We lease powered arms to fitting clinics, where they get hard daily use, then come back for overhaul and go out to the next wearer.
We need a right below-elbow arm controlled by muscle signals: socket, powered wrist and a hand with five driven digits.

1. Volume is 300 arms a year. This is a premium product: service life matters more than purchase price.
2. Each socket follows its wearer's cast and stays on without a shoulder harness. Wrist and hand go to the next wearer, so a clinic must part them from the socket in minutes with hand tools.
3. The wearer must be able to take the hand off with the other hand alone. It must never come off by itself.
4. The hand is at most 200 mm long and 90 mm wide across the knuckles, and our gloves close on a 50 mm wrist. From socket end to hand is at most 100 mm. The arm weighs at most 1.4 kg with its battery.
5. It bears 880 N pushed along the forearm through the knuckles, and 310 N hanging from any one hooked finger. It grips and turns a 3 kg object under power.
6. It pinches between thumb and two fingers, and holds a key. Fingers close within 1.2 s and press with at least 9 N at the tip. A grip holds without power.
7. The wrist turns at 15 rpm or more, either way, without end.
8. A knocked finger or a hard push on the thumb must not break anything.
9. It runs on 7.4 V, uses our clinics' 27 x 18 mm skin electrodes, two per arm, and takes our 8.4 V chargers with their 3.5 x 1.35 mm plug. One charge lasts a day. One switch stops all movement, and nothing moves while charging.
10. It works in rain and sweat, but not under water. Our glove covers the hand.

The designer's answer:

**What a hooked finger asks for**

The hardest number in the brief is 310 N on one finger. With the first segment bent and a bag handle near its end, the load sits up to 37 mm from the knuckle: 310 x 0.037 = 11.5 N m. A powered grip needs about a tenth of that, so the drive has to hold far more than it can move, and hold it without current.

I first consider a motor inside each finger. The first segment is 38 mm between joints, and the ears round the pins leave 29 mm. A 10 mm gearmotor with encoder is 34 mm long, so the motors go into the palm. A worm wheel at the knuckle also loses. At 17.5 mm pitch diameter its teeth would see 11.5 / 0.00875 = 1,310 N, over 1,000 MPa on a bronze tooth 4.9 mm wide. A cord pulls only one way, and its return spring would work against every grip.

So a lead screw in the palm draws a rod, and a short link pulls a pin in the finger 14 mm from its pivot. At 90° the link acts 11.7 mm below the pivot, which makes 11.5 / 0.0117 = 980 N. An M3 screw takes that. Its M2.5 end thread is the weakest section, with 980 / 3.39 = 290 MPa, so the screw is tempered 42CrMo4. The drive rod's fork is at about 250 MPa, close to what drawn bronze bears, and if it broke, the load would drop. So the rod is beryllium copper, hardened after turning to about 1,000 MPa. The load pulls the gear and its nut on to a small thrust bearing, and the screw's friction locks it.

For speed, the motor's 3,750 rpm through 18 and 27 teeth gives 2,500 rpm, or 20.8 mm/s at 0.5 mm pitch. The rod needs 20.5 mm for 90°, so a finger closes in one second. For force, the bridge's 1 A limit gives 0.0175 N m, or 0.026 N m at the screw. With a thread friction of about 0.13 that pulls some 93 N. The lever is shortest with the finger straight, 10.8 mm, so the knuckle gets about 1.0 N m. But the middle joint bends along with the knuckle, so the longest fingertip, 85 mm out, moves as if it were 139 mm out. It presses with about 7 N when straight, and with 11 N when bent for a pinch.

The middle joint follows through a crossed coupler, so each finger needs one motor. The drive pin sits in a curved slot, held at the near end by a spring and ball. A blow on the back of a straight finger folds it about 30° and the screw feels only that spring. The slot's end must carry the 980 N: over 12.7 mm of a 2.5 mm pin that averages 31 MPa, with more beside the link. Sintered PA12 leaves too little margin there, so this is the one nylon piece that is moulded, in PA6-GF30. At 1,200 a year it can carry a mould.

**A thumb that gives way**

The thumb needs two positions, opposite the fingers and beside them. A sixth motor in the hand could swing it, but adds weight where the wearer feels it most. I let the wearer swing it by hand. A sprung 5 mm ball drops into notches 68° apart.

Flexion is powered. A 36:1 gearmotor turns a worm on a wheel of 25 teeth: 417 / 25 = 16.7 rpm, or 100°/s. The tip is 92 mm from the pivot, and a wearer leaning on it would strip a fixed wheel. So the bronze wheel is held only between two greased steel cones, pressed by disc springs with about 280 N. At a friction of 0.12 it slips at 2 x 0.12 x 280 x 6.18 / sin 12° = 2.0 N m, or about 22 N at the tip. The motor's 1.3 N m peak stays below that and gives 14 N. Lands on the carrier stop a thumb that has slipped.

**A wrist with a plug in its middle**

Endless rotation rules out a cable through the wrist. Supply and data cross on a four-band coaxial plug on the axis, so the 16 mm motor cannot lie there too. It sits 14 mm to one side, which just fits the 45 mm bore: 14 + 8 = 22 mm of the 22.5 available. Gears of 18 and 52 teeth bring its 52 rpm to 18 rpm and its 0.55 N m to 1.6 N m, which I rate at 1.5 after losses. A 3 kg object whose weight lies 32 mm off the axis needs 0.94 N m. The gearhead bears 0.8 N m, or 2.3 N m at the hand, so a lined clutch slips at 2.0 N m.

One crossed roller bearing, 25 x 41 x 8 mm, carries the hand. If the whole 880 N lands on the index knuckle, 31 mm off the axis, the moment is 27 N m; the bearing is good for 63. The glove ends at the hand's base and leaves the wrist in the rain, so the bearing has a rubbing seal on each side, whose drag is to be measured.

Five balls in a groove of the hand's stub hold the hand on, and two dowels take the torque. To release it, the wearer pushes a ring back 1.8 mm against a 20 N spring and turns it 20°. The wrist's own rotation does not push the ring back, so it cannot open the lock. At the socket there is a bayonet. Its lever is a screw whose tip stands in a hole of the wrist housing. A fitter backs it out with a key, turns it 35°, draws the wrist off and parts one plug.

**Socket and supply**

One shell would put battery and leads against the skin, so I use two. The inner socket's wings spring over the elbow, with pads 61 mm apart above the bone. The outer shell carries the push and the battery. Both are sintered PA12, since every cast differs. A bulkhead with rubber bungs keeps sweat out of the battery bay, and the door squeezes a foam gasket.

The pack is 7.4 V, 1.3 Ah. A changeover switch connects it either to the arm or to the charging socket, so it is also the stop. All six drives at their rating take 2.8 A, behind a 3 A slow fuse. Each finger motor has a six-way lead to the hand board. Only the thumb's lead flexes, and its slack lies in an S inside the rubber gaiter at the thumb's root.

**Making, building and servicing it**

At 300 a year the metal parts are milled or turned: 7075 for chassis, knuckles and actuators, hardened tool steel for the balls' tracks. Covers are sintered nylon. Links are cut by laser.

Each actuator is built first, with a shim chosen to leave 0.03 to 0.08 mm of end play. Fingers are pinned to their knuckles, linked to their actuators and screwed to the chassis from below. Thumb, wrist stub, board and covers follow. The hand then plugs into the spindle, and the rotator is built up behind it. In service, the hand comes off the wrist, its base ring unscrews and frees the cuff, and two screws then release the back cover. Two more open the battery door.

**Check against the brief**

- Hand size: met, about 175 mm long and 81 mm wide. The base is 50 mm once the elastic cord knotted round it is off.
- Socket end to hand: met, 90 mm.
- Mass: to be weighed. The budget is 440 + 320 + 340 = 1,100 g; volumes and catalogue weights suggest nearer 1,230 g. Both are under 1.4 kg.
- 880 N push: to be tested. The nylon ring under the collar's flange sees about 880 / 438 = 2 MPa, plus 27,300 / 5,180 = 5 MPa if all lands on the index knuckle.
- 310 N on a finger: to be tested. The drive rod's fork is at about 250 MPa of the 1,000 that its beryllium copper bears. The brass link is nearer its limit: 980 / 5.1 = 190 MPa, where C260 yields at about 100 soft and 430 hard, so its temper has to be specified. How well the wings hold such a pull depends on the limb.
- 3 kg under power: the ratings suffice for an object centred within 45 mm of the wrist's axis and hanging evenly on four fingers. At 32 mm the wrist has 1.5 N m for 0.94. Four fingers share 29 N at 37 mm, 0.27 N m each against 0.35. As the wrist turns, weight also comes on the thumb, which yields at 22 N, and sideways at 8 N, both less than the object's 29. Its share has to be worked out, and its clutch, wheel and sprung ball strengthened if that is too much, before holding through a turn is tested.
- Closing time: 1.0 s at the motor's 3,750 rpm; against the glove's drag, to be tested.
- Pinch and key grip: each has its thumb position; to be tested.
- Fingertip force: missed with straight fingers, about 7 N at the longest. In a pinch 11 N is calculated at 1 A; the rod's thread friction is to be tested. The finger motors need 1.5 times the torque at the same speed, for 7 x 1.5 = 10.5 N, so their bridges must allow 1.5 A, to two fingers at a time because of the 3 A fuse; their room in the palm has to be worked out. In a pinch two fingers at 11 N would reach the thumb's 22 N, so there the controller limits each to 0.85 A: 11 x 0.85 = 9.4 N each, or 19 N on the thumb. That clears 9 N by only 4% on an assumed friction, so the limit must be set by measured force.
- Holding without power: the finger screws lock, with a lead angle of 3.4° against 8.5° of friction, and the wrist motor has a brake. The worm's lead angle is only 4.7°, but its hold under vibration is to be tested.
- Wrist: met, 18 rpm, endless.
- Knocks: finger fold and thumb slip are to be tested. Sideways a finger has no give, so what its ears and pins bear has to be worked out.
- Hand release and clinic exchange: drawn as described, not yet tried. One-handed release and release by a stray knock are to be tested, and the exchange timed.
- Staying on without a harness: to be tested on each wearer.
- Electrodes, charger and stop: met, with two electrodes of 27 x 18 mm, a 3.5 x 1.35 mm socket rated at 12 V, and a switch that joins the pack to either the arm or the charger.
- A day's charge: not shown. Closing and opening five digits at 0.4 A each takes 1.1 mAh, so about 1,200 grips before standby current. But the two boards' 3.3 V supplies, at 0.1 A each, would alone empty the pack in 9.6 / 0.66 = 15 hours, so they must sleep between grips or the pack must grow.
- Rain and sweat: missed. The hand relies on its glove, which ends at the hand's base. The wrist bearing is sealed, but water can enter at the hand's coupling, the bayonet's joint, its lever's slot, the hole of its locating pin and the beeper's holes. How to seal these, so that one hand still frees the coupling, the lever still turns and the beeper is still heard, has to be worked out.
- Service life: missed at the gaiter, to be tested elsewhere. As the open thumb swings, the gaiter's drawn shape cuts into the worm, its bearing and a clutch cone, and in a grip the thumb's link presses into it deeper than the rubber gives. It would chafe there, so a shape that clears them has to be worked out. Cost: not costed.

I accept three compromises. The wearer needs the other hand to change between pinch and key grip. The thumb yields at 22 N, and sideways at 8 N. A twist above 2.0 N m turns the wrist.

The model that follows still has the weaker finger motors with their 1 A limit, no seals at the hand's coupling, the bayonet and the beeper's holes, and the gaiter that chafes. I will not release it until all three are changed and the open points above are settled.

design.py (build123d, millimetres) builds the pieces and their assembly, and ends with product, the parts list, where each made piece names the folder of its shop programs. Its other words: bodies: what moves as one, the first standing still; joins: how the copies of a body hold; joints: a tree, each at 0 in the pose drawn; stops: copies that meet at the end of a range; loops: pins that close a linkage; couples: gears, screws, belts and cables; followers: pushed along until they touch; springs: their two ends; cables: drawn only; order: each copy with the way it comes from, and how far; show: about six seconds of the product at work; stands: false if it is held, hung or bolted down; mounted: what a wall, door or bench holds; slings: cloth or cord fast to two bodies; bends: pressed aside as the other moves; yearly: how many are made in a year; spec: the ratings, loads, sizes and flows of such a product; drives: what moves each axis; tools: tool points with their payload; harnesses: wires and cables with their ends, holds and runs, cut to length. Part 1 of 4:

FILE: design.py
"""Right below-elbow myoelectric arm: socket, powered wrist and a hand with five driven digits."""
import math
from bisect import bisect
from functools import cache
from itertools import accumulate

from build123d import *


X, Y, Z = Vector(1, 0, 0), Vector(0, 1, 0), Vector(0, 0, 1)
COARSE = {2: 0.4, 2.5: 0.45, 3: 0.5, 4: 0.7}
SINK = 2.24  # ISO 10642 head, in thread diameters
PRESS, RUN, BOND = 0.02, 0.04, 0.03  # interference, running clearance, play for retaining compound
DOWEL, DOWEL_OVER = 0.01, 0.005  # a dowel hole's undersize, and the mean oversize of an m6 dowel
BACKLASH = 0.05


def hole(at, along, d, depth, kind="drill", pitch=None, sink=0, through=False):
    """A hole from its mouth. kind: drill, flat (a counterbore), ream or tap; sink: the countersink's diameter."""
    return dict(at=Vector(at), along=Vector(along), d=d, depth=depth, kind=kind, pitch=pitch or COARSE.get(d), sink=sink, through=through)


def sunk(at, along, thread, depth):
    """A clearance hole for a countersunk screw."""
    return hole(at, along, thread + 0.2, depth, sink=SINK * thread, through=True)


def cross(point, width, d):
    """A reamed pin hole along Y through a width."""
    return hole((point[0], width / 2, point[1]), -Y, d, width, "ream", through=True)


def dowel(point, width, d):
    """The same for a pressed dowel, with a lead-in."""
    return cross(point, width, d - DOWEL) | {"sink": d + 0.6}


def polar(r, angle, z=0):
    return Vector(r * math.cos(math.radians(angle)), r * math.sin(math.radians(angle)), z)


def swung(point, angle):
    """A point (x, z) of a digit, flexed by an angle."""
    v = Vector(point[0], 0, point[1]).rotate(Axis.Y, angle)
    return v.X, v.Z


# Pose. Arm and hand: X towards the fingers from the base ring, Y towards the index side, Z out of the back.
HEIGHT, PRONATION = 47.9, 26

# Fingers: knuckle pivot X, Y, Z, fan angle, length of the second segment
FINGERS = {"index": (87, 30, 8, 3.5, 22), "middle": (90, 10, 12.5, 1, 28), "ring": (87, -10, 12.5, -1.5, 22), "little": (83, -30, 8, -6, 17)}
PROXIMAL, DROOP, MIDDLE_BEND, TIP_BEND, FINGER_RANGE = 38, 7, 8, 25, 90
LEANS, LEAN_FROM = {"index": -6, "middle": 5}, 4  # these two tips lean together, to meet the thumb side by side
PIVOT, PIN, DRIVE_PIN_D, ROD_PIN_L = 3, 2, 2.5, 4.8
LUG, FORK, LUG_R, EAR_R = 8, 8.4, 4.2, 4.8
ANCHOR, HEEL = (4.2, 3.2), (4, -4.2)  # the coupler's pins on the knuckle and on the second segment
DRIVE_PIN, SLOT_BOW, SLOT_END = (11.8, -8.2), (15, -8.1), (18, -7)  # the slot lets a knocked finger fold
LINK_T, LINK_W, LINK_SLOT, EYE_R = 1.5, 2.8, 2, 2.3
COUPLER_BOWS = [(5, 0.3), (31.5, 0.3)]
# A spring and ball hold the drive pin at the near end of its slot: 2.1 N, or 25 N mm at the knuckle
SPRING_D, SPRING_WIRE, SPRING_L, SPRING_TILT, BALL_NEST = 3, 0.3, 10.5, 4, 0.9
KNUCKLE_SLIT = ((-6, 4), (-1.2, -6))
CLEVIS, CLEVIS_T, CLEVIS_R, CLEVIS_WAIST = 16, 2, (2.3, 2.6), 3
SPRING_START = CLEVIS_R[1] + SPRING_D / 2 + BALL_NEST
PROXIMAL_ROWS = [(-6, -8.5, 8.5, -12, 6, (4, 6), -1), (10, -8.5, 8.5, -12.7, 6.5, (3.8, 6), -1), (20, -8, 8, -11.8, 7, (3.2, 5), -1),
                 (32, -7.3, 7.3, -9, 7, (3.2, 3.5), -1), (44, -7, 7, -7, 6, (3.5, 3.5), -1)]
# The first segment bears a hooked load at the end of its slot, so it is moulded in glass-filled nylon. Its belly is cored beside the spring
DRAFT, FORK_DRAFT, PASSAGE, NOTCH_X, EAR_ROOT_R = 0.6, 2, [(9, -4), (32, 4.8)], 9.5, 3
SLIT_X, BELLY_END, CORED_Y, CORED_W, CORED_Z = (6, 21), 28.5, 3.4, 1.3, -8
TEARDROP_L, TEARDROP_R, TEARDROP_Y, DIMPLE = 6.5, (3.3, 1.6), 6.6, (0.9, 0.7)
FINGERTIP_ROWS = [(0, -6.5, 6.5, -6.2, 6.2, 2.5, 0), (8, -6.2, 6.2, -5.9, 5.6, 2.4, 0), (20, -5.2, 5.2, -4.8, 4.4, 2.2, 0)]
TIP_SPIGOT = (8, 5.5, 15)  # root, end, length
TANG_END, TANG_R, TIP_SLIT = (11.8, 0.3), 2.5, ((-5, 5), (10, -3.5))
BUSH_D, MIDDLE_BUSH_D = 5, 4.2
# Turned pieces: steps (diameter, from, to) outside, then inside. The bushes are knurled for the nylon.
BUSH, MIDDLE_BUSH = (([(d + PRESS, 0, length)], [(PIVOT + RUN, 0, length)]) for d, length in ((BUSH_D, 4.3), (MIDDLE_BUSH_D, 3)))

# Finger drive, from the knuckle pivot
BLOCK_W, BLOCK_NOSE, BLOCK_FRONT, BLOCK_BACK, BLOCK_TOP, SOLE = 17, -6.5, -14.5, -21, 1.5, -17
FOOT_BACK, FOOT_TOP, FOOT_GAP = -27, -6.8, 8  # the knuckle's foot runs back on both sides of the actuator
ROD_D, ROD_NECK, ROD_Z, ROD_L, ROD_NOSE, ROD_FORK = 6, 5, -12, 29.3, 2.5, 2.6
ROD_SHOULDER = -17.3  # meets the knuckle with the finger straight: the stop that the drive homes on
MOTOR_D, MOTOR_L, MOTOR_Z, MOTOR_FACE, MOTOR_NOSE, MOTOR_SHAFT, MOTOR_FLAT = 10, 34, -3, -55.5, 4.5, 2, 0.7
MOTOR_SCREWS = [polar(3.7, a) for a in (45, 225)]
MOTOR_SCREW, MOTOR_SCREW_HEAD, MOTOR_SCREW_SLOT = (1.6, 5), (2.3, 1.1), (0.3, 0.5)  # DIN 920: its small head clears the motor's pilot
ACTUATOR_W, ACTUATOR_TOP, ACTUATOR_BACK = 13, -8.3, -58
SPUR_M, PINION_Z, GEAR_Z, SPUR_W, GEAR_BORE = 0.4, 18, 27, 2.5, 2.5
# A grip or a hooked load pulls the screw's nut and gear on to an F5-10M thrust bearing; a push puts its collar on the bush
SCREW_D, SCREW_JOURNAL, THRUST_BEARING, SCREW_BUSH_X, SCREW_BUSH_D, SCREW_BUSH_L = 3, 3.5, (5, 10, 4), -57, 5.5, 2
# The shim behind the bearing is chosen at assembly, from 0.05 to 0.6 in steps of 0.05, for 0.03 to 0.08 of end play. Screw and gears are greased
SHIM, END_PLAY, GEAR_HUB_L = (8, THRUST_BEARING[0], 0.3), 0.05, 3.8
THRUST_X = ACTUATOR_BACK - THRUST_BEARING[2]
SPUR_X, SCREW_X = THRUST_X - SHIM[2] - SPUR_W, THRUST_X - SHIM[2] + GEAR_HUB_L
SCREW_COLLAR = SCREW_BUSH_X + SCREW_BUSH_L + END_PLAY - SCREW_X
FINGER_GEAR = [(SPUR_M * (GEAR_Z + 2), 0, SPUR_W), (THRUST_BEARING[0] - RUN, SPUR_W, SPUR_W + GEAR_HUB_L)], [(GEAR_BORE, 0, SPUR_W + GEAR_HUB_L)]
LEAD_SCREW = [(GEAR_BORE, -8.8, -5.5), (GEAR_BORE + PRESS, -5.5, 0), (SCREW_JOURNAL - RUN, 0, SCREW_COLLAR), (5, SCREW_COLLAR, 4.5), (2.3, 4.5, 5.7), (SCREW_D, 5.7, 29.1)], []
SCREW_BUSH = [(SCREW_BUSH_D - BOND, 0, SCREW_BUSH_L)], [(SCREW_JOURNAL, 0, SCREW_BUSH_L)]
DRIVE_ROD = [(ROD_D - RUN, -ROD_L, ROD_SHOULDER), (ROD_NECK, ROD_SHOULDER, ROD_NOSE)], []
ROD_HOLES = [hole((0, 0, -ROD_L), Z, SCREW_D, 24.7, "tap"), cross((0, 0), ROD_NECK, PIN - PRESS)]
KNUCKLE_FEET = [(-19, y) for y in (5.8, -5.8)]
COVER_SEATS, FLANK_HOLE = [(-15.5, y) for _, y in KNUCKLE_FEET], Vector(-16.5, 0, -12.5)
ACTUATOR_FEET = [(-38, y) for y in (4.7, -4.7)]
KNUCKLE_HOLES = [dowel((0, 0), LUG, PIVOT), dowel(ANCHOR, LUG, PIN), hole((BLOCK_BACK, 0, ROD_Z), X, ROD_NECK + 0.3, BLOCK_FRONT - BLOCK_BACK + 1, through=True),
                 *[hole((*p, SOLE), Z, 2.5, 6, "tap") for p in KNUCKLE_FEET], *[hole((*p, BLOCK_TOP), -Z, 2, 5.5, "tap") for p in COVER_SEATS],
                 *[hole(FLANK_HOLE + side * BLOCK_W / 2, -side, 1.5, 1) for side in (Y, -Y)]]
ACTUATOR_HOLES = [hole((BLOCK_BACK, 0, ROD_Z), -X, ROD_D, 33.2, "ream"), hole((BLOCK_BACK, 0, ROD_Z), -X, SCREW_BUSH_D, BLOCK_BACK - SCREW_BUSH_X, "flat"),
                  hole((MOTOR_FACE, 0, MOTOR_Z), -X, MOTOR_NOSE, MOTOR_FACE - ACTUATOR_BACK, "ream", through=True),
                  hole((ACTUATOR_BACK, 0, ROD_Z), X, SCREW_JOURNAL + 0.3, SCREW_BUSH_X - ACTUATOR_BACK, through=True),
                  *[hole((ACTUATOR_BACK, p.Y, MOTOR_Z + p.X), X, 1.8, MOTOR_FACE - ACTUATOR_BACK, through=True) for p in MOTOR_SCREWS],
                  *[hole((*p, SOLE), Z, 2, ACTUATOR_TOP - SOLE, "tap", through=True) for p in ACTUATOR_FEET]]

FLEXED = (0, 0, 0, 8)
COUPLER = math.dist(ANCHOR, [a + b for a, b in zip(swung((PROXIMAL, 0), DROOP), swung(HEEL, DROOP + MIDDLE_BEND))])

# Thumb swing, from its axis
SWING_Y, SWING_Z, OPPOSED, SWING_RANGE, SWING_SHAFT = 15, -21.5, 6, (-27, 68), 5
BRACKET_X, BRACKET_T, BRACKET_LUG, BRACKET_R, BRACKET_FEET = (7.5, 42), 4.5, 4, 4.7, (22, 38.3)
PLATE_X, DETENT_T, DETENT_PLATE_R = BRACKET_X[0] + BRACKET_LUG, 1.5, 8.2
HUB_X, HUB_R = (PLATE_X + DETENT_T + 0.1, 30.7), 5
# A greased ball, sprung with 50 N, holds the thumb opposed or lateral in a notch of a hardened plate. A side push of 8 N on the pad, 0.6 N m, swings it.
DETENTS, DETENT_BALL, DETENT_R, DETENT_ANGLE, DETENT_EAR, NOTCH_W = (0, SWING_RANGE[1]), 5, 6.3, 190, 3.5, 4
DETENT_AT, DETENT_X = polar(DETENT_R, DETENT_ANGLE), PLATE_X + DETENT_T + math.sqrt(DETENT_BALL**2 - NOTCH_W**2) / 2
DETENT_WIRE, DETENT_SPRING_X, DETENT_SPRING_L = 0.9, DETENT_X + 1.9, 13
FRONT_LUG, BRACKET_Y = HUB_X[1] + 0.1, (-8.7, BRACKET_R)
BOLT_HEAD, BOLT_THREAD, BOLT_PITCH = 7, 4, 0.5
SWING_BOLT = [(BOLT_THREAD, BRACKET_X[0], PLATE_X - 1), (3.3, PLATE_X - 1, PLATE_X), (SWING_SHAFT - RUN, PLATE_X, HUB_X[1]), (BOLT_HEAD - RUN, HUB_X[1], FRONT_LUG + BRACKET_LUG)], []
SENSOR_X, SENSOR, MAGNET, MAGNET_SEAT = 15.5, (4, 14), (2, 1), 1.2  # the Hall switch sees the magnet while the thumb is opposed
THUMB_PIVOT, THUMB_ANCHOR, CHEEK_R, CARRIER_SLIT = (24, -15), (35.2, -20.2), 6.3, -5

# Thumb, from its pivot: X along it, Z out of its back
THUMB_ANGLE, THUMB_RANGE, THUMB_JOINT, THUMB_HEEL, THUMB_TIP_BEND = 42, (-26, 34), (61, 11.5), (5.5, -8), 15


def on_carrier(x, z):
    """A point of the thumb in the swing's frame."""
    return tuple(a + b for a, b in zip(THUMB_PIVOT, swung((x, -z), THUMB_ANGLE)))


# The link passes close to the pivot, so the pad turns with the thumb as it closes, and curls as it opens wide.
LINK_END = on_carrier(*(a + b for a, b in zip(THUMB_JOINT, swung(THUMB_HEEL, THUMB_TIP_BEND))))
THUMB_LINK = math.dist(THUMB_ANCHOR, LINK_END)
WORM_M, WORM_D, WORM_TIP, WORM_L, WORM_ROOT, WHEEL_Z, WHEEL_W = 0.7, 8.5, 9.7, 8, 0.6, 25, 4.9  # root: the width of the groove's floor
WORM_Z = (WORM_D + WORM_M * WHEEL_Z) / 2
WORM_LEAD, LEAD_ANGLE = math.pi * WORM_M, math.degrees(math.atan(WORM_M / WORM_D))
THROAT_R, WHEEL_RIM = WORM_D / 2 - WORM_M, 19.4  # the bronze wheel's teeth wrap round the worm, and the frame is packed with gear grease
# The wheel is held only by two greased cones on three pins of the carrier: one is bonded on them, the other slides. It slips at 2.0 N m, before its teeth yield
CONE_WAIST, CONE_ANGLE, CONE_Z, CONE_PIN_R, CONE_PIN_L = 11.8, 12, (0.2, WHEEL_W / 2 + 0.2), 4.25, 6.8
CONE_PINS, WHEEL_SLIT = [polar(CONE_PIN_R, a) for a in (0, 120, 240)], (-CONE_Z[1], CONE_Z[1] + 0.1)
# A hollow screw, which is also the pivot's bush, presses the cones together with 280 N through two disc springs in series
CONE_DISC, CONE_DISC_RISE, CONE_SCREW_D, CONE_SCREW_PITCH, CONE_SCREW_HEAD, CONE_SCREW_END = (10, 5.2, 0.5), 0.09, 5, 0.5, 10.2, HUB_R - 0.15
CONE_DISC_H, CONE_THREAD_END = CONE_DISC[2] + CONE_DISC_RISE, WHEEL_SLIT[0] + 2 * CONE_SCREW_PITCH
CONE_SCREW_SEAT = CONE_Z[1] + 2 * CONE_DISC_H
CONE_SCREW = ([(CONE_SCREW_D, -CONE_SCREW_END, CONE_THREAD_END), (CONE_SCREW_D - RUN, CONE_THREAD_END, CONE_SCREW_SEAT), (CONE_SCREW_HEAD - RUN, CONE_SCREW_SEAT, CONE_SCREW_END)],
              [(PIVOT + RUN, -CONE_SCREW_END, CONE_SCREW_END)])
# A thumb that slips stops at each end of its range, where the frame's underside meets a land on the carrier's cheeks. The drive homes on the open one
STOP_LANDS = ((-11, -7), (8, 12))
# A grip pushes the worm on to a thrust bearing like the fingers'; a screwed bronze plug carries its other end and sets the end play
WORM_TAIL, WORM_SEATS, WORM_ENDS, WORM_NECK, WORM_BUSH_D, PLUG_THREAD, PLUG_PITCH = 4, (-6.3, 5.5), (-8.8, 11.8), 6.5, 7, 11, 0.5
WORM = [(WORM_TAIL - RUN, WORM_ENDS[0], WORM_SEATS[0]), (WORM_NECK, WORM_SEATS[0], -WORM_L / 2), (WORM_TIP, -WORM_L / 2, WORM_L / 2),
        (WORM_NECK, WORM_L / 2, WORM_SEATS[1]), (THRUST_BEARING[0] - RUN, WORM_SEATS[1], WORM_ENDS[1])], []
WORM_RELIEF = hole(Z * WORM_ENDS[0], Z, MOTOR_SHAFT + 0.2, 14.6)  # drilled from the tail, so that only the motor's end is broached
FRAME_X, FRAME_W, FRAME_Z, FRAME_WALL, WHEEL_WELL = (-10, 20), 15.2, (6.5, 18.7), (WORM_SEATS[1] + THRUST_BEARING[2], 12), (15.8, 6.2, 2.6)
WORM_BUSH = [(WORM_BUSH_D + PRESS, FRAME_WALL[0] + 0.1, FRAME_WALL[1])], [(THRUST_BEARING[0], FRAME_WALL[0] + 0.1, FRAME_WALL[1])]
WORM_PLUG = [(PLUG_THREAD, FRAME_X[0], WORM_SEATS[0] - END_PLAY)], [(WORM_TAIL, FRAME_X[0], WORM_SEATS[0] - END_PLAY)]
THUMB_MOTOR_L, SET_SCREW_X, LEAD_TIE, MOTOR_GAP = 38, 14.5, 25, 0.6
# Two screws in each side fix the shell on the frame, so that it never leans on the motor
SHELL_SCREW_AT, SHELL_SCREW_Y, SHELL_EAR = [(17.5, 8), (-0.5, 8)], 10.9, 4
SHELL_SCREWS = [(Vector(x, 0, z) + side * SHELL_SCREW_Y, side) for x, z in SHELL_SCREW_AT for side in (Y, -Y)]
SHELL_ROWS = [(-5.5, -11, 11, -3, 21.5, (3.4, 2)), (18, -11, 11, -4.5, 22, (3, 2)), (32, -11, 11, -4.5, 23.5, 2.6), (38, -10.5, 10.5, -3, 23, 2.6), (50, -8.7, 8.7, -0.5, 20.2, 2.8), (67, -7, 7, 2, 17, 3.5)]
THUMB_TIP_ROWS = [(3, -7, 7, -10.6, 4, 3, -4.5), (12, -8.5, 8.5, -12.2, 3.2, (2.6, 3.2), -4.5), (19, -9, 9, -12.3, 2.4, (2.4, 3.4), -4.5), (33, -8.8, 8.8, -12, 2, (2.2, 3.2), -4.5)]
THUMB_TONGUE, PAD_X, PAD_Z, VENTS, VENT_ROLL, TIP_NOTCHES, HEEL_BOSS = 6, 9, -5.5, (30.5, 34, 37.5, 41), 55, (6.5, 9.5), (2.3, 6.1)
TIP_EYE, NAIL_GROOVE, NAIL_GROOVE_Y = ((22, -2), 1.2), ((27, -2.6), (28.5, -2.9), 2.4), 5.4
SPANNER_D, SPANNER_PINS = 1.5, (3.6, -3.6)  # one pin spanner fits the worm's plug and the cones' screw
WORM_PLUG_HOLES = [hole((x, 0, FRAME_X[0]), Z, SPANNER_D, 2) for x in SPANNER_PINS]
CONE_SCREW_HOLES = [hole((x, 0, CONE_SCREW_END), -Z, SPANNER_D, CONE_SCREW_END - CONE_SCREW_SEAT, through=True) for x in SPANNER_PINS]
CONE_HOLES = [hole(p + Z * CONE_Z[0], Z, PIN + RUN, CONE_Z[1] - CONE_Z[0], "ream", through=True) for p in CONE_PINS]
BRACKET_HOLES = [hole((BRACKET_X[0], 0, 0), X, BOLT_THREAD, BRACKET_LUG, "tap", BOLT_PITCH, through=True),
                 hole((FRONT_LUG + BRACKET_LUG, 0, 0), -X, BOLT_HEAD, BRACKET_LUG, "ream", through=True),
                 hole((SENSOR_X, 0, HUB_R), Z, SENSOR[0] + 0.1, BRACKET_T, through=True), *[sunk((x, 0, HUB_R), Z, 2.5, BRACKET_T) for x in BRACKET_FEET]]
MAGNET_WAY = Z.rotate(Axis.X, -OPPOSED)
CARRIER_HOLES = [hole((HUB_X[1], 0, 0), -X, SWING_SHAFT, HUB_X[1] - HUB_X[0], "ream", through=True),
                 hole((HUB_X[0], DETENT_AT.X, DETENT_AT.Y), X, DETENT_BALL + 0.1, DETENT_SPRING_X + DETENT_SPRING_L - HUB_X[0], "flat"),
                 hole((THUMB_PIVOT[0], HUB_R, THUMB_PIVOT[1]), -Y, CONE_SCREW_HEAD, HUB_R - WHEEL_SLIT[1], "ream", sink=CONE_SCREW_HEAD + 0.4, through=True),
                 hole((THUMB_PIVOT[0], WHEEL_SLIT[0], THUMB_PIVOT[1]), -Y, CONE_SCREW_D, HUB_R + WHEEL_SLIT[0], "tap", CONE_SCREW_PITCH, through=True),
                 *[hole((x, -HUB_R, z), Y, PIN - PRESS, HUB_R + WHEEL_SLIT[0], "ream", sink=PIN + 0.3, through=True) for x, z in (on_carrier(p.Y, -p.X) for p in CONE_PINS)],
                 dowel(THUMB_ANCHOR, 2 * HUB_R, PIN),
                 hole(X * SENSOR_X + MAGNET_WAY * HUB_R, -MAGNET_WAY, MAGNET[0] + 0.1, MAGNET_SEAT)]
FRAME_HOLES = [*[hole((FRAME_X[0], 0, WORM_Z), X, d, x - FRAME_X[0], "flat") for d, x in ((PLUG_THREAD - PLUG_PITCH, WORM_SEATS[1]), (THRUST_BEARING[1] + 0.1, FRAME_WALL[0]))],
               hole((FRAME_X[0], 0, WORM_Z), X, PLUG_THREAD, 4.8, "tap", PLUG_PITCH), hole((FRAME_X[0], 0, WORM_Z), X, WORM_BUSH_D, FRAME_X[1] - FRAME_X[0], "ream", through=True),
               hole((FRAME_X[1], 0, WORM_Z), -X, MOTOR_D + BOND, FRAME_X[1] - FRAME_WALL[1], "flat"), dowel((0, 0), FRAME_W, PIVOT),
               hole((SET_SCREW_X, -FRAME_W / 2, WORM_Z), Y, 2.5, 3, "tap", through=True),
               *[hole((at.X, side.Y * FRAME_W / 2, at.Z), -side, 2, 3.3, "tap") for at, side in SHELL_SCREWS[:2]],
               *[hole((at.X, side.Y * FRAME_W / 2, at.Z), -side, 2, (FRAME_W - WHEEL_WELL[1]) / 2, "tap", through=True) for at, side in SHELL_SCREWS[2:]]]
# Gaiter sections in the swing's frame: back (x, z), front (x, z), half width, shift across
GAITER = [((6, 15), (42, 15), 14, -5), ((5.8, -2.8), (45, 2.5), 19, -1), ((1, -7.8), (45, -2), 18.5, -0.5), ((-3, -13), (44.5, -6), 17.5, 0), ((-2.5, -19), (44, -10), 16, 0),
          ((3, -29), (43, -16), 14.5, 0), ((14, -40), (45, -22), 13.5, 0), ((28.2, -51.8), (49.8, -27.8), 12.4, 0)]
GAITER_WALL, GAITER_RIB, GAITER_RIM, GAITER_FOLD = 1.2, 1.4, 0.7, ((0.06, 0), (0.46, 1), (0.58, 1), (0.94, 0))
GAITER_PLEATS = (2.3, 0.9)  # deeper folds on the palm's side, on bulb and ribs, unfold as the thumb swings out
FLANGE_W, FLANGE_DEPTH, FLANGE_T, FLANGE_BACK, ROOT_BEAD, SQUEEZE = 3, 1.4, 1.2, 3.2, (1.2, 1), 0.2
GAITER_NECK, NECK_GROOVE, GAITER_FRAME_Z = (24.5, 27.8), 1.2, (-13.5, -10.5, -7)

# Palm
HAND_ROWS = [(2.5, -25, 25, -25, 25, 2, 0), (10, -28, 28, -24, 24.7, (2.05, 2.2), 0), (20, -33, 33, -22, 24.3, (2.2, 2.7), 0), (32, -37, 37.8, -19.5, 24, (2.35, 3.6), 0),
             (48, -39.5, 40, -17.5, 23.7, (2.45, 4.6), 0), (66, -40, 40, -17, 23, (2.5, 5), 0), (78, -40, 40, -17, 21.8, (2.6, 5), 0), (88, -39.5, 39.5, -17, 19, (2.6, 5), 0)]
COVER_WALL, LIP, LIP_WALL, SEAM = 1.8, 2.5, 1.2, 0.3
CUFF_X, CUFF_SLANT = 15, 14
COVER_FRONT = [(78, 44), (81, 30), (83.5, 10), (81.5, -10), (77, -30), (73, -44)]
COVER_SPLIT = [(0, -4), (42, -4), (66, 3), (95, 3)]
EAR_ROOM = 0.7  # the back cover's front wall is relieved round each finger's ears
BEAD_W, BEAD_H, REBATE_W, REBATE_T = 2, 0.5, 3, 0.6  # the back cover's raised front edge, and the sunken strip over the split
BEAD_GROOVE, PALM_REBATE = 0.8, [(42, -3), (58, 2), (58, -1.2), (42, -9)]  # the seam behind that edge, and the sunken wedge under the split
SWITCH_X, SWITCH_OVAL, SWITCH_Z, COVER_SCREW_Z, PALM_SCREW_Z = 43, (12, 7.5), 22.6, 19, -15
CHASSIS_BACK, CHASSIS_Z, POST_TOP = 5, (-12, -3.5), 6
CHASSIS_EDGE = [(CHASSIS_BACK, 17), (16, 19), (30, 19), (40, 32.2), (48, 34.5), (66, 35.2), (80, 36)]
PLATE_SCREWS = [(9.5, 2.5), (-9.5, 2.5), (5.5, -8), (-5.5, -8)]
PALM_SCREWS = [(52, 18.6), (52, -17.9), (38, -11)]
BOARD_POSTS, BOARD_POST_L, BOARD_T = [(35, 0), (18, 7), (17, -12)], 19, 1
HAND_BOARD = [(9, -14), (29, -20), (54, -20), (54, 20), (29, 20), (9, 14)]
LEAD_SLOT, LEAD_SLOT_SIZE, LEAD_CLIP, LEAD_SLIT, GEAR_WELL = (17, -0.5), (11, 6), 2.1, 0.8, 1.5
CHASSIS_HOLES = [*[hole((CHASSIS_BACK, *p), X, 3, 5.5, "tap") for p in PLATE_SCREWS[2:]], *[hole((CHASSIS_BACK, *p), X, 3, 6, "tap", through=True) for p in PLATE_SCREWS[:2]],
                 *[hole((*p, CHASSIS_Z[1]), -Z, 2, 4, "tap") for p in BOARD_POSTS],
                 *[hole((*p, CHASSIS_Z[0]), Z, 2.5, 8.5, "tap", through=True) for p in PALM_SCREWS + [(x, SWING_Y) for x in BRACKET_FEET]],
                 hole((SENSOR_X, SWING_Y, CHASSIS_Z[0]), Z, 4.5, 8.5, through=True),
                 *[sunk(Vector(x, y, CHASSIS_Z[0]) + Vector(p).rotate(Axis.Z, fan), Z, thread, z + SOLE - CHASSIS_Z[0])
                   for x, y, z, fan, _ in FINGERS.values() for thread, feet in ((2.5, KNUCKLE_FEET), (2, ACTUATOR_FEET)) for p in feet]]

# Wrist: the pieces' Z runs along the arm, from the base ring
WRIST_D, PLATE_THREAD, FINE_PITCH, STUB_D, STUB_END, STUB_TOP, CUP_D, CUP_RIM = 50, 44, 0.75, 30, -12.2, 1, 36, -1.5
BALL_D, BALL_Z, KEYS, KEY_PHASE, KEY_W, KEY_PEGS = 4, -6.5, 5, -15, 8.5, (-5, -12)
KEY_ANGLES = [k * 360 / KEYS for k in range(KEYS)]
COAX_D, COAX_SEAT, COAX_POST, COAX_THREAD, DOG_PINS = 12, 12.4, 5, 6, [(4, 9), (-4, 9)]  # the coaxial socket floats in silicone
COAX_TIP, COAX_MOUTH = CUP_RIM - 2.5, STUB_END + 0.2  # the post ends below the rim, and the stub is 2.7 into the cup before they mate
BASE_RING = [(WRIST_D, -1, HAND_ROWS[0][0])], [(PLATE_THREAD, -1, HAND_ROWS[0][0])]
WRIST_PLATE = [(PLATE_THREAD, -1, 3), (42, 3, CHASSIS_BACK)], [(STUB_D, -1, STUB_TOP), (COAX_SEAT, STUB_TOP, CHASSIS_BACK)]
WRIST_PLATE_HOLES = [hole((*p, STUB_TOP), Z, 3.4, CHASSIS_BACK - STUB_TOP, through=True) for p in PLATE_SCREWS]
STUB = [(STUB_D - RUN, STUB_END, STUB_TOP)], [(COAX_SEAT, STUB_END, STUB_TOP)]
TRACK_D, TRACK_R, PLATE_SEAT = 28.05, 2.1, -2.5  # the balls' groove: root diameter and radius
STUB_HOLES = [*[hole((*p, STUB_END), Z, 3.4, STUB_TOP - STUB_END, through=True) for p in PLATE_SCREWS], *[hole((*p, STUB_END), Z, 5.8, PLATE_SEAT - STUB_END, "flat") for p in PLATE_SCREWS],
              *[hole((*p, STUB_END), Z, PIVOT + RUN, 4.5, "ream") for p in DOG_PINS]]
RING_D, RING_Z, SLEEVE_D, SLEEVE_Z = 47.5, (-15.6, -1.3), 41, (-12.5, -2.3)
COUPLING_RING = [(RING_D, *RING_Z)], [(SLEEVE_D, RING_Z[0], SLEEVE_Z[1]), (SLEEVE_D - 3, SLEEVE_Z[1], RING_Z[1])]
SLEEVE = [(SLEEVE_D + 2 * PRESS, *SLEEVE_Z)], [(CUP_D + 0.1, *SLEEVE_Z)]
FLUTE_D, FLUTE_R, FLUTE_DEPTH = 10, 14.3, 5  # the balls' release pockets, whose shallow flanks cam the balls back in
# A dog-point screw runs in an L-shaped slot of the spindle: the ring turns open only when it is pushed back against its spring
RING_PUSH, RING_TURN, DOG_ANGLE, DOG_Z, DOG_D, DOG_TIP, DOG_L = 1.8, 20, -52, -10, 2, 16.7, 6
DOG_SLOT = (CUP_D * math.sin(math.radians(RING_TURN / 2) + math.asin(DOG_D / CUP_D)), DOG_D + 0.3)
DOG_PATH = [(z, side * (DOG_SLOT[0] - DOG_SLOT[1]) / 2) for z, side in ((DOG_Z - (DOG_SLOT[1] - DOG_D) / 2, 1), (DOG_Z - RING_PUSH + 0.1, 1), (DOG_Z - RING_PUSH + 0.1, -1))]
DOG_SLOT_ANGLE, DOG_FLOOR = DOG_ANGLE + RING_TURN / 2 + PRONATION + KEY_PHASE, DOG_TIP - 0.7
COUPLING_RING_HOLES = [*[hole(polar(RING_D / 2, a, z), -polar(1, a), 2.5, 2) for a in KEY_ANGLES for z in KEY_PEGS], hole(polar(RING_D / 2, DOG_ANGLE, DOG_Z), -polar(1, DOG_ANGLE), 3.1, 4, through=True)]
SLEEVE_HOLES = [hole(polar(SLEEVE[0][0][0] / 2, DOG_ANGLE, DOG_Z), -polar(1, DOG_ANGLE), 3, 3, "tap", through=True)]
WRIST_BEARING, ROLLER_PITCH, ROLLER_D, BEARING_Z, NUT_Z, SEAT_Z = (25, 41, 8), 32.7, 3, (-27, -19), -30, -16.4  # a crossed roller bearing, good for 63 N m
SPRING_SEAT = [(30, BEARING_Z[1], SEAT_Z - 1), (SLEEVE_D - 0.2, SEAT_Z - 1, SEAT_Z)], [(WRIST_BEARING[0] + RUN, BEARING_Z[1], SEAT_Z)]
BEARING_NUT = [(32, NUT_Z, BEARING_Z[0])], [(WRIST_BEARING[0], NUT_Z, BEARING_Z[0])]
BEARING_NUT_HOLES = [hole((x, 0, NUT_Z), Z, 1.6, BEARING_Z[0] - NUT_Z, through=True) for x in (14.2, -14.2)]
HOUSING_D, HOUSING_BORE, HOUSING_FRONT, HOUSING_BACK = 49.4, 45, -23.5, -79.5
CAP_THREAD, CAP_FRONT, GEAR_ROOM, GEAR_ROOM_Z, CARRIER_END, MOTOR_PLATE_T = 46, -17.7, 37.2, (-38.5, -32.3), -39.5, 2.5
MOTOR_PLATE_Z = GEAR_ROOM_Z[0] - MOTOR_PLATE_T
WRIST_M, WRIST_PINION_Z, WRIST_GEAR_Z, TEETH_Z = 0.4, 18, 52, (GEAR_ROOM_Z[0] + 0.3, GEAR_ROOM_Z[1] - 0.3)
WRIST_CENTRES = WRIST_M * (WRIST_PINION_Z + WRIST_GEAR_Z) / 2
JOURNAL, PINION_BUSH_D, PINION_BUSH_L = 5, 6.5, 2  # the pinion runs in a bush at each end
PINION_BUSH = [(PINION_BUSH_D + PRESS, 0, PINION_BUSH_L)], [(JOURNAL, 0, PINION_BUSH_L)]
WRIST_PINION = [(JOURNAL - RUN, TEETH_Z[0] - PINION_BUSH_L, TEETH_Z[0]), (WRIST_M * (WRIST_PINION_Z + 2), *TEETH_Z), (JOURNAL - RUN, TEETH_Z[1], GEAR_ROOM_Z[1] + PINION_BUSH_L)], []
# Three disc springs in series clamp the gear's two linings between the spindle and a plate keyed to its flats, so nothing turns on the nut.
# At 410 N it slips at 2.0 N m, under the 2.3 that the gearhead bears; worn by 0.3 it still holds the rated 1.5
CLUTCH_D, CLUTCH_HUB, CLUTCH_FLATS, CLUTCH_PLATE_D, CLUTCH_PLATE_T, LINING_W, LINING_T, GEAR_WEB = 19, 8, 7, 17, 1.5, 2, 0.5, 1.5
DISC, DISC_CONE, DISCS = (16, 8.2, 0.6), 0.11, 3
WEB_Z = (NUT_Z - LINING_T - GEAR_WEB, NUT_Z - LINING_T)
CLUTCH_PLATE_Z, FLATS_END, DISC_H = WEB_Z[0] - LINING_T - CLUTCH_PLATE_T, WEB_Z[0], DISC[2] + DISC_CONE
WRIST_GEAR = [(WRIST_M * (WRIST_GEAR_Z + 2), *TEETH_Z), (CLUTCH_D, TEETH_Z[1], WEB_Z[1])], [(CLUTCH_PLATE_D + 0.4, TEETH_Z[0], WEB_Z[0]), (CLUTCH_HUB + RUN, *WEB_Z)]
SPINDLE = [(CLUTCH_HUB, TEETH_Z[0], NUT_Z), (WRIST_BEARING[0], NUT_Z, SEAT_Z), (CUP_D, SEAT_Z, CUP_RIM)], [(COAX_POST + 0.3, TEETH_Z[0], STUB_END), (STUB_D, STUB_END, CUP_RIM)]
SPINDLE_THREADS = [(CLUTCH_HUB, TEETH_Z[0], CLUTCH_PLATE_Z - 1), (WRIST_BEARING[0], NUT_Z, BEARING_Z[0] + 1)]
SPINDLE_HOLES = [*[hole((*p, STUB_END), -Z, PIVOT - DOWEL, 6, "ream", sink=PIVOT + 0.6) for p in DOG_PINS],
                 *[hole(polar(CUP_D / 2, a + PRONATION + KEY_PHASE, BALL_Z), -polar(1, a + PRONATION + KEY_PHASE), d, depth) for a in KEY_ANGLES for d, depth in ((3.8, 3.5), (BALL_D + 0.1, 2.6))]]
BEARING_CAP = [(WRIST_D, HOUSING_FRONT, CAP_FRONT)], [(CAP_THREAD, HOUSING_FRONT, BEARING_Z[1] - 1.2), (CAP_THREAD + 0.3, BEARING_Z[1] - 1.2, BEARING_Z[1]), (37, BEARING_Z[1], CAP_FRONT)]
BEARING_CARRIER = ([(HOUSING_BORE - RUN, CARRIER_END, HOUSING_FRONT), (CAP_THREAD, HOUSING_FRONT, BEARING_Z[1] - 0.2)],
                   [(GEAR_ROOM, CARRIER_END, GEAR_ROOM_Z[1]), (CLUTCH_D + 0.5, GEAR_ROOM_Z[1], NUT_Z - 0.3), (36, NUT_Z - 0.3, BEARING_Z[0]), (WRIST_BEARING[1], BEARING_Z[0], BEARING_Z[1] - 0.2)])
HOUSING_SCREWS, HOUSING_SCREW_Z, HOUSING_SINK = (0, 120, 240), -35.2, 0.25  # under the band
MOTOR_PLATE_SCREWS, PLATE_DOWEL = [polar(20.5, a) for a in (60, -60, 145, -145)], polar(20.5, 30)
MOTOR_PLATE = [(HOUSING_BORE - 0.3, MOTOR_PLATE_Z, CARRIER_END), (GEAR_ROOM - RUN, CARRIER_END, GEAR_ROOM_Z[0])]
WRIST_MOTOR_D, WRIST_MOTOR_L, WRIST_SHAFT, WRIST_FLAT, WRIST_MOTOR_SCREWS = 16, 36, 3, 1, [Y * 6.2, Y * -6.2]
WRIST_BOARD_D, WRIST_BOARD_T, WRIST_POSTS, WRIST_POST_L = 43, 1.6, [(0, 16), (0, -16)], 10
BEARING_CARRIER_HOLES = [hole((-WRIST_CENTRES, 0, GEAR_ROOM_Z[1]), Z, PINION_BUSH_D, PINION_BUSH_L, "ream", through=True), hole(PLATE_DOWEL + Z * CARRIER_END, Z, PIN - DOWEL, 4.5, "ream", sink=PIN + 0.4),
                         *[hole(p + Z * CARRIER_END, Z, 2, 5.5, "tap") for p in MOTOR_PLATE_SCREWS],
                         *[hole(polar(HOUSING_BORE / 2, a, HOUSING_SCREW_Z), -polar(1, a), 2.5, 4.2, "tap", through=True) for a in HOUSING_SCREWS]]
MOTOR_PLATE_HOLES = [*[hole(Vector(p) + Z * GEAR_ROOM_Z[0], -Z, d, MOTOR_PLATE_T, *kind, through=True) for p, d, *kind in (
    ((0, 0), COAX_THREAD, "tap", 0.5), ((-WRIST_CENTRES, 0), PINION_BUSH_D, "ream"), (PLATE_DOWEL, PIN + RUN, "ream"), *[(p, 2, "tap") for p in WRIST_POSTS], *[(p, 2.2) for p in MOTOR_PLATE_SCREWS])],
    *[sunk(p + Vector(-WRIST_CENTRES, 0, GEAR_ROOM_Z[0]), -Z, 2, MOTOR_PLATE_T) for p in WRIST_MOTOR_SCREWS]]
BAND_Z, FILM, LABEL, LABEL_Z, LABEL_ANGLE = (-64, -32), 0.3, (19, 17), -62, -12

# Socket latch
COLLAR_D, COLLAR_FRONT, SOCKET_FRONT, COLLAR_BODY, COLLAR_BACK = 53, -85, -91, 46.5, -106
PILOT, LATCH_FLATS, LATCH_D, LATCH_Z, LATCH_TURN, LEVER_ANGLE = 32, 26, 40, (-100.5, -93.5), 35, -33
LEVER_Z, CLOCK_PIN, CIRCLIP_Z = sum(LATCH_Z) / 2, (20.6, 3), (-103.15, -101.3)
HOUSING = [(PILOT - 0.2, -104, LATCH_Z[0] - 0.05), (LATCH_FLATS - 0.4, LATCH_Z[0] - 0.05, LATCH_Z[1] + 0.2), (PILOT - RUN, LATCH_Z[1] + 0.2, COLLAR_FRONT), (38, COLLAR_FRONT, HOUSING_BACK), (HOUSING_D - 1, HOUSING_BACK, -73),
           (HOUSING_D, -73, HOUSING_FRONT)], [(18, -104, HOUSING_BACK + 2), (HOUSING_BORE, HOUSING_BACK + 2, HOUSING_FRONT)]
TAIL_PLUG_AT = (4.5, 0, -87)
SOUND_PORTS = [polar(20.6, a, HOUSING_BACK) for a in (45, 60, 75)]  # for the beeper
HOUSING_HOLES = [hole((*CLOCK_PIN, HOUSING_BACK), Z, PIVOT + 0.1, 2, through=True), hole(polar(LATCH_FLATS / 2 - 0.2, LEVER_ANGLE, LEVER_Z), -polar(1, LEVER_ANGLE), 4.4, 4.5, through=True),
                 *[hole(polar(HOUSING_D / 2, a, HOUSING_SCREW_Z), -polar(1, a), 2.7, 2.5, sink=SINK * 2.5 + 2 * HOUSING_SINK, through=True) for a in HOUSING_SCREWS],
                 *[hole(p, Z, 2, 2, through=True) for p in SOUND_PORTS]]
COLLAR = [(COLLAR_BODY, COLLAR_BACK, SOCKET_FRONT), (COLLAR_D, SOCKET_FRONT, -88.5), (COLLAR_D - 1.4, -88.5, -87.5), (COLLAR_D, -87.5, COLLAR_FRONT)], [(LATCH_D, COLLAR_BACK, CIRCLIP_Z[0]), (42.5, *CIRCLIP_Z), (LATCH_D, CIRCLIP_Z[1], LATCH_Z[1]), (PILOT, LATCH_Z[1], COLLAR_FRONT)]  # groove for DIN 472 40
LEVER_SLOT, MARK_ANGLE, MARK = 4.4, 38, ((19.5, 28), 1, 1.5)  # the fitter's setting mark in the collar's face: reach, width, depth
COLLAR_SLOT = COLLAR_BODY * math.sin(math.radians(LATCH_TURN / 2) + math.asin(4 / COLLAR_BODY))
LATCH_RING = [(LATCH_D - 0.1, LATCH_Z[0], LEVER_Z - 2.1), (LATCH_D - 2, LEVER_Z - 2.1, LEVER_Z + 2.1), (LATCH_D - 0.1, LEVER_Z + 2.1, LATCH_Z[1])], [(LATCH_FLATS - 1, *LATCH_Z)]  # the waist clears the door screw
LATCH_HOLES = [hole(polar(LATCH_D / 2, 0, LEVER_Z), -X, 4, 7.2, "tap", through=True)]

# Socket
SOCKET_ROWS = [(-316, -41, 41, -32, 51.5, 2.1), (-270, -41, 41, -32, 51.5, 2.1), (-235, -39, 39, -31, 50, 2.05), (-196, -36, 36, -28, 44, 2), (-170, -33, 33, -26.5, 39, 2),
               (-140, -30, 30, -26.3, 33, 2), (-110, -27, 27, -26.3, 28, 2), (SOCKET_FRONT, -26.3, 26.3, -26.3, 26.3, 2)]
LINER_ROWS = [(-316, -38, 38, -29, 48.5, 2.1), (-270, -38, 38, -29, 48.5, 2.1), (-235, -36, 36, -28, 47, 2.05), (-196, -33, 33, -25, 41, 2), (-170, -32.4, 32.4, -24.6, 40, 2)]
# The wings spring over the elbow, and a pad in each hangs the arm above the condyles: 61 between the pads, 73 below them
CONDYLE_X, CONDYLE_Y, CONDYLE_Z, CONDYLE_R = -290, 3, (-29, 32), 25
SOCKET_WALL, LINER_WALL, LINER_DOME, TRIM_ROLL = 2.7, 2, 22, -17
SOCKET_TRIM = [(-199, 48), (-202, 35), (-212, 26), (-240, 20.5), (-288, 15), (-301, 3), (-285, -14), (-262, -28), (-254, -50)]
LINER_TRIM = [(-221, 48), (-225, 36), (-238, 30.5), (-258, 26.5), (-300, 22), (-312, 6), (-294, -19), (-270, -32), (-262, -50)]
STRAP_X, STRAP_CENTRE, STRAP_R, STRAP_W, STRAP_T, STRAP_LAP, STRAP_SCREWS = -194.5, 8, 36.8, 11, 1.5, 9, (-15, -66)
# The binding screws' heads are sunk in the inner socket, under soft caps that lie flush with it; its bosses slide into channels of the outer socket
BRIM_D, BRIM_HEAD, BRIM_L, BRIM_SCREW_HEAD, BRIM_CAP, BRIM_SEAT = 4, 10.5, 5, (7.5, 1.2), (7.7, 0.5), 32.8
BRIM_BOSS_D, BRIM_BOSS_H, BRIM_BOSS_TOP = 9, 2.5, BRIM_SEAT + 1.5
BRIM_SCREWS, DOME_RIBS, DOME_RIB = (*STRAP_SCREWS, 157, 190), (35, 175, 315), ((-186, -171), 6, (14, 45))  # the ribs take a push on the liner's end
DOOR_ROLL, DOOR_X, DOOR_W, DOOR_T, STRIP_T = 28, (-188, -82), 42, 3, 2  # a raised strip mirrors the door on the other flank, and both run out over the collar
DOOR_SCREWS, INSERT_Z = [(LEVER_Z, 28.1), (-178, 41.4)], 37.9
# Rain and sweat are kept from the battery: the door's rim squeezes a foam gasket on a ledge, and a bulkhead with bungs for the leads shuts it off from the limb
WINDOW, LEDGE_Z, GASKET_W, GASKET_T, GASKET_GAP = (55.5, 32), 22.4, 2.5, 2, 1.4
BULKHEAD_X, BUNG_D, BUNG_L, BUNG_BORE, BUNGS = (-169.6, -168), 8, 3, 2.2, [(18, 19), (-20, 4)]
DRAIN_D, DRAIN_ROLLS, TIE_BRIDGE = 3, (105, 140), ((-110.5, -108.1), 17.5)

COLLAR_HOLES = [hole((*CLOCK_PIN, COLLAR_FRONT), -Z, PIVOT - DOWEL, 5, "ream", sink=PIVOT + 0.6), hole(polar(COLLAR_BODY / 2, 90 + DOOR_ROLL, DOOR_SCREWS[0][0]), -polar(1, 90 + DOOR_ROLL), 3, 3.5, "tap", through=True)]
BATTERY, BATTERY_X, SHELF_Z, BATTERY_PAD, SUPPLY_BOARD = (52, 31, 19), -138.5, -17, 2, (44, 31, 1)
PANEL_AT, PANEL_SLOPE, PANEL, PANEL_T, ROCKER_X, ROCKER, JACK_X = (-139, 0, 33.4), 9, (38, 15), 2, -8, (13.6, 8.8), 10
ELECTRODE, ELECTRODE_X, ELECTRODE_R, ELECTRODE_SLOPE, ELECTRODE_ROLLS = (27, 18, 7), -210, 27.5, 11, (10, 155)
ELECTRODE_CORNER, ELECTRODE_GAP = 2, 1.6  # a rubber seal is squeezed between each electrode and its window

# Pin orders
TAIL_NETS = ["VBAT", "VBAT", "GND", "GND", "EMG_OPEN", "EMG_CLOSE", "EMG_RETURN", "EMG_SUPPLY"]
PACK_NETS, DOOR_NETS, SENSOR_NETS = ["PACK", "PACK", "GND", "GND"], ["VBAT", "VBAT", "FUSED", "FUSED", "CHARGE", "JACK", "GND"], ["+3V3", "GND", "OPPOSED"]


def link_nets(supply):
    return [supply, supply, "GND", "GND", "DOWN", "UP"]


def electrode_nets(name):
    return ["EMG_SUPPLY", "EMG_RETURN", "EMG_" + name.upper()]


def motor_nets(motor):
    return [motor + "+", motor + "-", "+3V3", "GND", motor + "_A", motor + "_B"]


def axis_at(at, along, x_dir=None):
    """A place whose Z runs along a direction."""
    return Plane(origin=at, x_dir=x_dir, z_dir=along).location


ARM = Plane(origin=(0, 0, HEIGHT), x_dir=-Y, z_dir=-X).location
HAND = ARM * Rot(X=-PRONATION)
WRIST, ROTOR = ARM * Plane.YZ.location, HAND * Plane.YZ.location
KNUCKLES = [Pos(x, y, z) * Rot(Z=fan) for x, y, z, fan, _ in FINGERS.values()]
COVER_SCREWS = [(KNUCKLES[1] * Pos(*COVER_SEATS[0], BLOCK_TOP)).position, (KNUCKLES[2] * Pos(*COVER_SEATS[1], BLOCK_TOP)).position]
SPRING_AXIS = Pos(DRIVE_PIN[0], 0, DRIVE_PIN[1]) * Rot(Y=90 - SPRING_TILT)
CUFF_SEAM = Plane.YZ.offset(CUFF_X).rotated((0, CUFF_SLANT, 0))
DOOR = Rot(X=DOOR_ROLL)
PANEL_FACE = DOOR * Pos(PANEL_AT) * Rot(Y=PANEL_SLOPE)
LEDGE = DOOR * Pos(BATTERY_X, 0, LEDGE_Z) * Rot(Y=PANEL_SLOPE)
BUNG_SEATS = [DOOR * Pos(BULKHEAD_X[1] - BUNG_L, *p) * Plane.YZ.location for p in BUNGS]
STRAP_AXIS = Pos(STRAP_X, 0, STRAP_CENTRE) * Plane.YZ.location
BRIM_AXES = [STRAP_AXIS * axis_at((0, 0, 0), polar(1, a), Z) for a in BRIM_SCREWS]
ELECTRODE_FACES = [Pos(ELECTRODE_X, 0, STRAP_CENTRE) * Rot(X=roll) * Pos(0, 0, ELECTRODE_R) * Rot(Y=ELECTRODE_SLOPE) for roll in ELECTRODE_ROLLS]
ABOVE, BELOW = (Align.CENTER, Align.CENTER, Align.MIN), (Align.CENTER, Align.CENTER, Align.MAX)


# Shapes that several pieces use

def outline(x, y0, y1, z0, z1, n, mid):
    """The outline across X at x: y0 to y1 wide at height mid, z0 to z1 high. n: 2 an ellipse, 3 full, 6 nearly square; (above, below) if they differ."""
    y, half, edges = (y0 + y1) / 2, (y1 - y0) / 2, []
    for high, power in zip((z1 - mid, z0 - mid), n if isinstance(n, tuple) else (n, n)):
        turns = [k * math.pi / 400 for k in range(401)]
        rise = [abs(math.sin(t)) ** (2 / power) if 0 < k < 400 else 0 for k, t in enumerate(turns)]
        fine = [Vector(x, y + half * math.copysign(abs(math.cos(t)) ** (2 / power), math.cos(t)), mid + high * r) for t, r in zip(turns, rise)]
        run = [0, *accumulate((b - a).length for a, b in zip(fine, fine[1:]))]
        spots = [(bisect(run, s := run[-1] * k / 12) - 1, s) for k in range(1, 12)]
        points = [fine[0], *(fine[i] + (fine[i + 1] - fine[i]) * ((s - run[i]) / (run[i + 1] - run[i])) for i, s in spots), fine[-1]]
        ways = [Vector(0, 0, way * high).normalized() * (run[-1] / 12) for way in (1, -1)]
        edges.append(Edge.make_spline(points, ways, parameters=list(range(13)), scale=False))
    return Wire(edges)


def even(rows):
    """Rows at even steps, on curves that pass through the given ones and never overshoot them: a loft through uneven sections bulges."""
    flat = [(*r[:5], *(r[5] if isinstance(r[5], tuple) else (r[5], r[5])), r[6]) for r in rows]
    steps = [math.hypot(b[0] - a[0], max(abs(v - u) for u, v in zip(a[1:5], b[1:5]))) for a, b in zip(flat, flat[1:])]
    rates = [[(v - u) / h for u, v in zip(a, b)] for a, b, h in zip(flat, flat[1:], steps)]
    slopes = [rates[0], *([2 * p * q / (p + q) if p * q > 0 else 0 for p, q in zip(a, b)] for a, b in zip(rates, rates[1:])), rates[-1]]
    out, count = [], min(max(round(sum(steps) / 15), 20), 40)
    for i in range(count):
        s, k = i * sum(steps) / (count - 1), 0
        while k < len(steps) - 1 and s > steps[k]:
            s, k = s - steps[k], k + 1
        t, h = s / steps[k], steps[k]
        r = [(1 + 2 * t) * (1 - t) ** 2 * a + t * (1 - t) ** 2 * h * p + t * t * (3 - 2 * t) * b + t * t * (t - 1) * h * q for a, b, p, q in zip(flat[k], flat[k + 1], slopes[k], slopes[k + 1])]
        out.append((*r[:5], (r[5], r[6]), r[7]))
    return out


def body(rows, wall=0.0, dome=0):
    """A smooth solid along X through rows (x, y0, y1, z0, z1, n, mid); dome closes its far end over that depth. With wall: the room inside, which runs past an open end."""
    rows = [(*r[:6], r[6] if len(r) > 6 else (r[3] + r[4]) / 2) for r in rows]
    if wall:
        near = [(rows[max(k - 1, 0)], rows[min(k + 1, len(rows) - 1)]) for k in range(len(rows))]
        rows = [(r[0], *(r[i] + wall * math.hypot(1, (b[i] - a[i]) / (b[0] - a[0])) * (1 if i % 2 else -1) for i in range(1, 5)), *r[5:]) for r, (a, b) in zip(rows, near)]
        rows = [(rows[0][0] - 1, *rows[0][1:]), *rows[1:-1], (rows[-1][0] + (-wall if dome else 1), *rows[-1][1:])]
    if dome:
        x, y0, y1, z0, z1, n, mid = rows.pop()
        for f in (1, 0.99, 0.97, 0.93, 0.87, 0.8, 0.7, 0.6, 0.5, 0.4, 0.3, 0.2, 0.12):
            rows.append((x - (dome - wall) * (1 - math.sqrt(1 - f * f)), y0 * f, y1 * f, mid + (z0 - mid) * f, mid + (z1 - mid) * f, n, mid))
    return Solid.make_loft([outline(*r) for r in even(rows)])


def block(xs, ys, zs):
    """A box between limits; a single number is a width about the middle."""
    spans = [sorted(s) if isinstance(s, tuple) else (-s / 2, s / 2) for s in (xs, ys, zs)]
    return Solid.make_box(*(b - a for a, b in spans), Plane(tuple(a for a, _ in spans)))


def profile(points=(), circles=(), plane=Plane.XZ):
    """A sketch of a polygon and circles ((x, y), radius)."""
    with BuildSketch(plane) as sketch:
        if points:
            area = sum(a[0] * b[1] - a[1] * b[0] for a, b in zip(points, [*points[1:], points[0]]))
            Polygon(*(points if area > 0 else points[::-1]), align=None)
        for centre, radius in circles:
            with Locations(centre):
                Circle(radius)
    return sketch.sketch


def contour(steps, inside=False):
    """The corners (diameter, z) of turned steps, with a lead-in chamfer on each outer edge."""
    sign, points = -1 if inside else 1, []
    for k, (d, start, end) in enumerate(steps):
        for z, way, other in ((start, 1, k - 1), (end, -1, k + 1)):
            drop = sign * (d - steps[other][0]) / 2 if 0 <= other < len(steps) else 1
            c = 0.4 if d > 15 and end - start > 1.5 else 0.2
            points += [(d - 2 * sign * c, z), (d, z + way * c)][::way] if drop > c + 0.05 else [(d, z)]
    return points


def half_section(outside, inside):
    bore = contour(inside, True)[::-1] if inside else [(0, outside[-1][2]), (0, outside[0][1])]
    return profile([(d / 2, z) for d, z in contour(outside) + bore])


def pilot(h):
    """Diameter and depth of the drill that a hole starts with."""
    under, deeper = {"tap": (h["pitch"], 2 * (h["pitch"] or 0)), "ream": (0.2, 0.6)}.get(h["kind"], (0, 0))
    return round((h["d"] - under) * 20) / 20, h["depth"] + (0 if h["through"] else deeper)


def drilled(holes, stock=0):
    """The room that holes take, with countersinks and drill points; stock is left for the reamer."""
    rooms = []
    for h in holes:
        r, (drill, reach) = (h["d"] - stock) / 2, pilot(h)
        points = [(0, 0), *([(h["sink"] / 2, 0), (r, h["sink"] / 2 - r)] if h["sink"] else [(r, 0)]), (r, h["depth"])]
        if reach > h["depth"]:
            points += [(drill / 2, h["depth"]), (drill / 2, reach)]
        points.append((0, reach + (0 if h["through"] or h["kind"] == "flat" else 0.3 * drill)))
        rooms.append(axis_at(h["at"], h["along"]) * Solid.revolve(profile(points).face(), 360, Axis.Z))
    return rooms


def bored(steps):
    """The room that the steps of a bore take."""
    return drilled([hole(Z * start, Z, d, end - start, "flat") for d, start, end in steps])


def gear_face(module, teeth, shift=0, tip=None):
    """A 20 degree involute outline with a tooth on +X; shift: how far the cutter stands off."""
    pitch = module * teeth / 2
    base, root, tip = pitch * math.cos(math.radians(20)), pitch - 1.25 * module + shift, tip or pitch + module
    involute = lambda r: math.sqrt(r * r / base**2 - 1) - math.acos(base / r) if r > base else 0
    half = lambda r: math.degrees((math.pi * module / 2 + 2 * shift * math.tan(math.radians(20)) - BACKLASH) / (2 * pitch) + involute(pitch) - involute(r))
    radii, edges = [root, (max(base, root) + pitch + shift) / 2, tip], []
    for k in range(teeth):
        middle = k * 360 / teeth
        rise, fall = ([polar(r, middle + side * half(r)) for r in radii] for side in (-1, 1))
        edges += [Edge.make_three_point_arc(*rise), Edge.make_line(rise[2], fall[2]), Edge.make_three_point_arc(*fall[::-1]), Edge.make_line(fall[0], polar(root, middle + 360 / teeth - half(root)))]
    return Face(Wire(edges))


def keyed_bore(shaft, flat):
    """The bore for a motor shaft with a flat on +X."""
    with BuildSketch() as bore:
        Circle((shaft + BOND) / 2)
        split(bisect_by=Plane.YZ.offset(flat + BOND / 2), keep=Keep.BOTTOM)
    return bore.sketch


def link_face(spine, eyes, radius):
    """A flat link along a line of points, with round eyes."""
    return profile([*[(x, y - LINK_W / 2) for x, y in spine], *[(x, y + LINK_W / 2) for x, y in spine[::-1]]], [(eye, radius) for eye in eyes], Plane.XY)


def eye_holes(thickness, eyes):
    return [hole((*at, thickness), -Z, d, thickness, "ream", through=True) for at, d in eyes]


CLEVIS_HOLES = eye_holes(CLEVIS_T, [((0, 0), PIN + RUN), ((CLEVIS, 0), DRIVE_PIN_D - PRESS)])
COUPLER_HOLES = eye_holes(LINK_T, [((0, 0), PIN + RUN), ((COUPLER, 0), PIN + RUN)])
THUMB_LINK_HOLES = eye_holes(LINK_T, [((0, 0), PIN + RUN), ((THUMB_LINK, 0), PIN + RUN)])
DETENT_HOLES = eye_holes(DETENT_T, [((0, 0), SWING_SHAFT + 0.1)])
PROXIMAL_HOLES = [cross((0, 0), 18, BUSH_D), cross((PROXIMAL, 0), 15, MIDDLE_BUSH_D)]
TIP_LUG_HOLES = [dowel((0, 0), LUG, PIVOT), dowel(HEEL, LUG, PIN)]
SHELL_HOLES = [cross(THUMB_JOINT, 15.5, BUSH_D)]
THUMB_TIP_HOLES = [cross((0, 0), 16, PIVOT - 2 * PRESS), cross(THUMB_HEEL, 16, PIN - PRESS)]
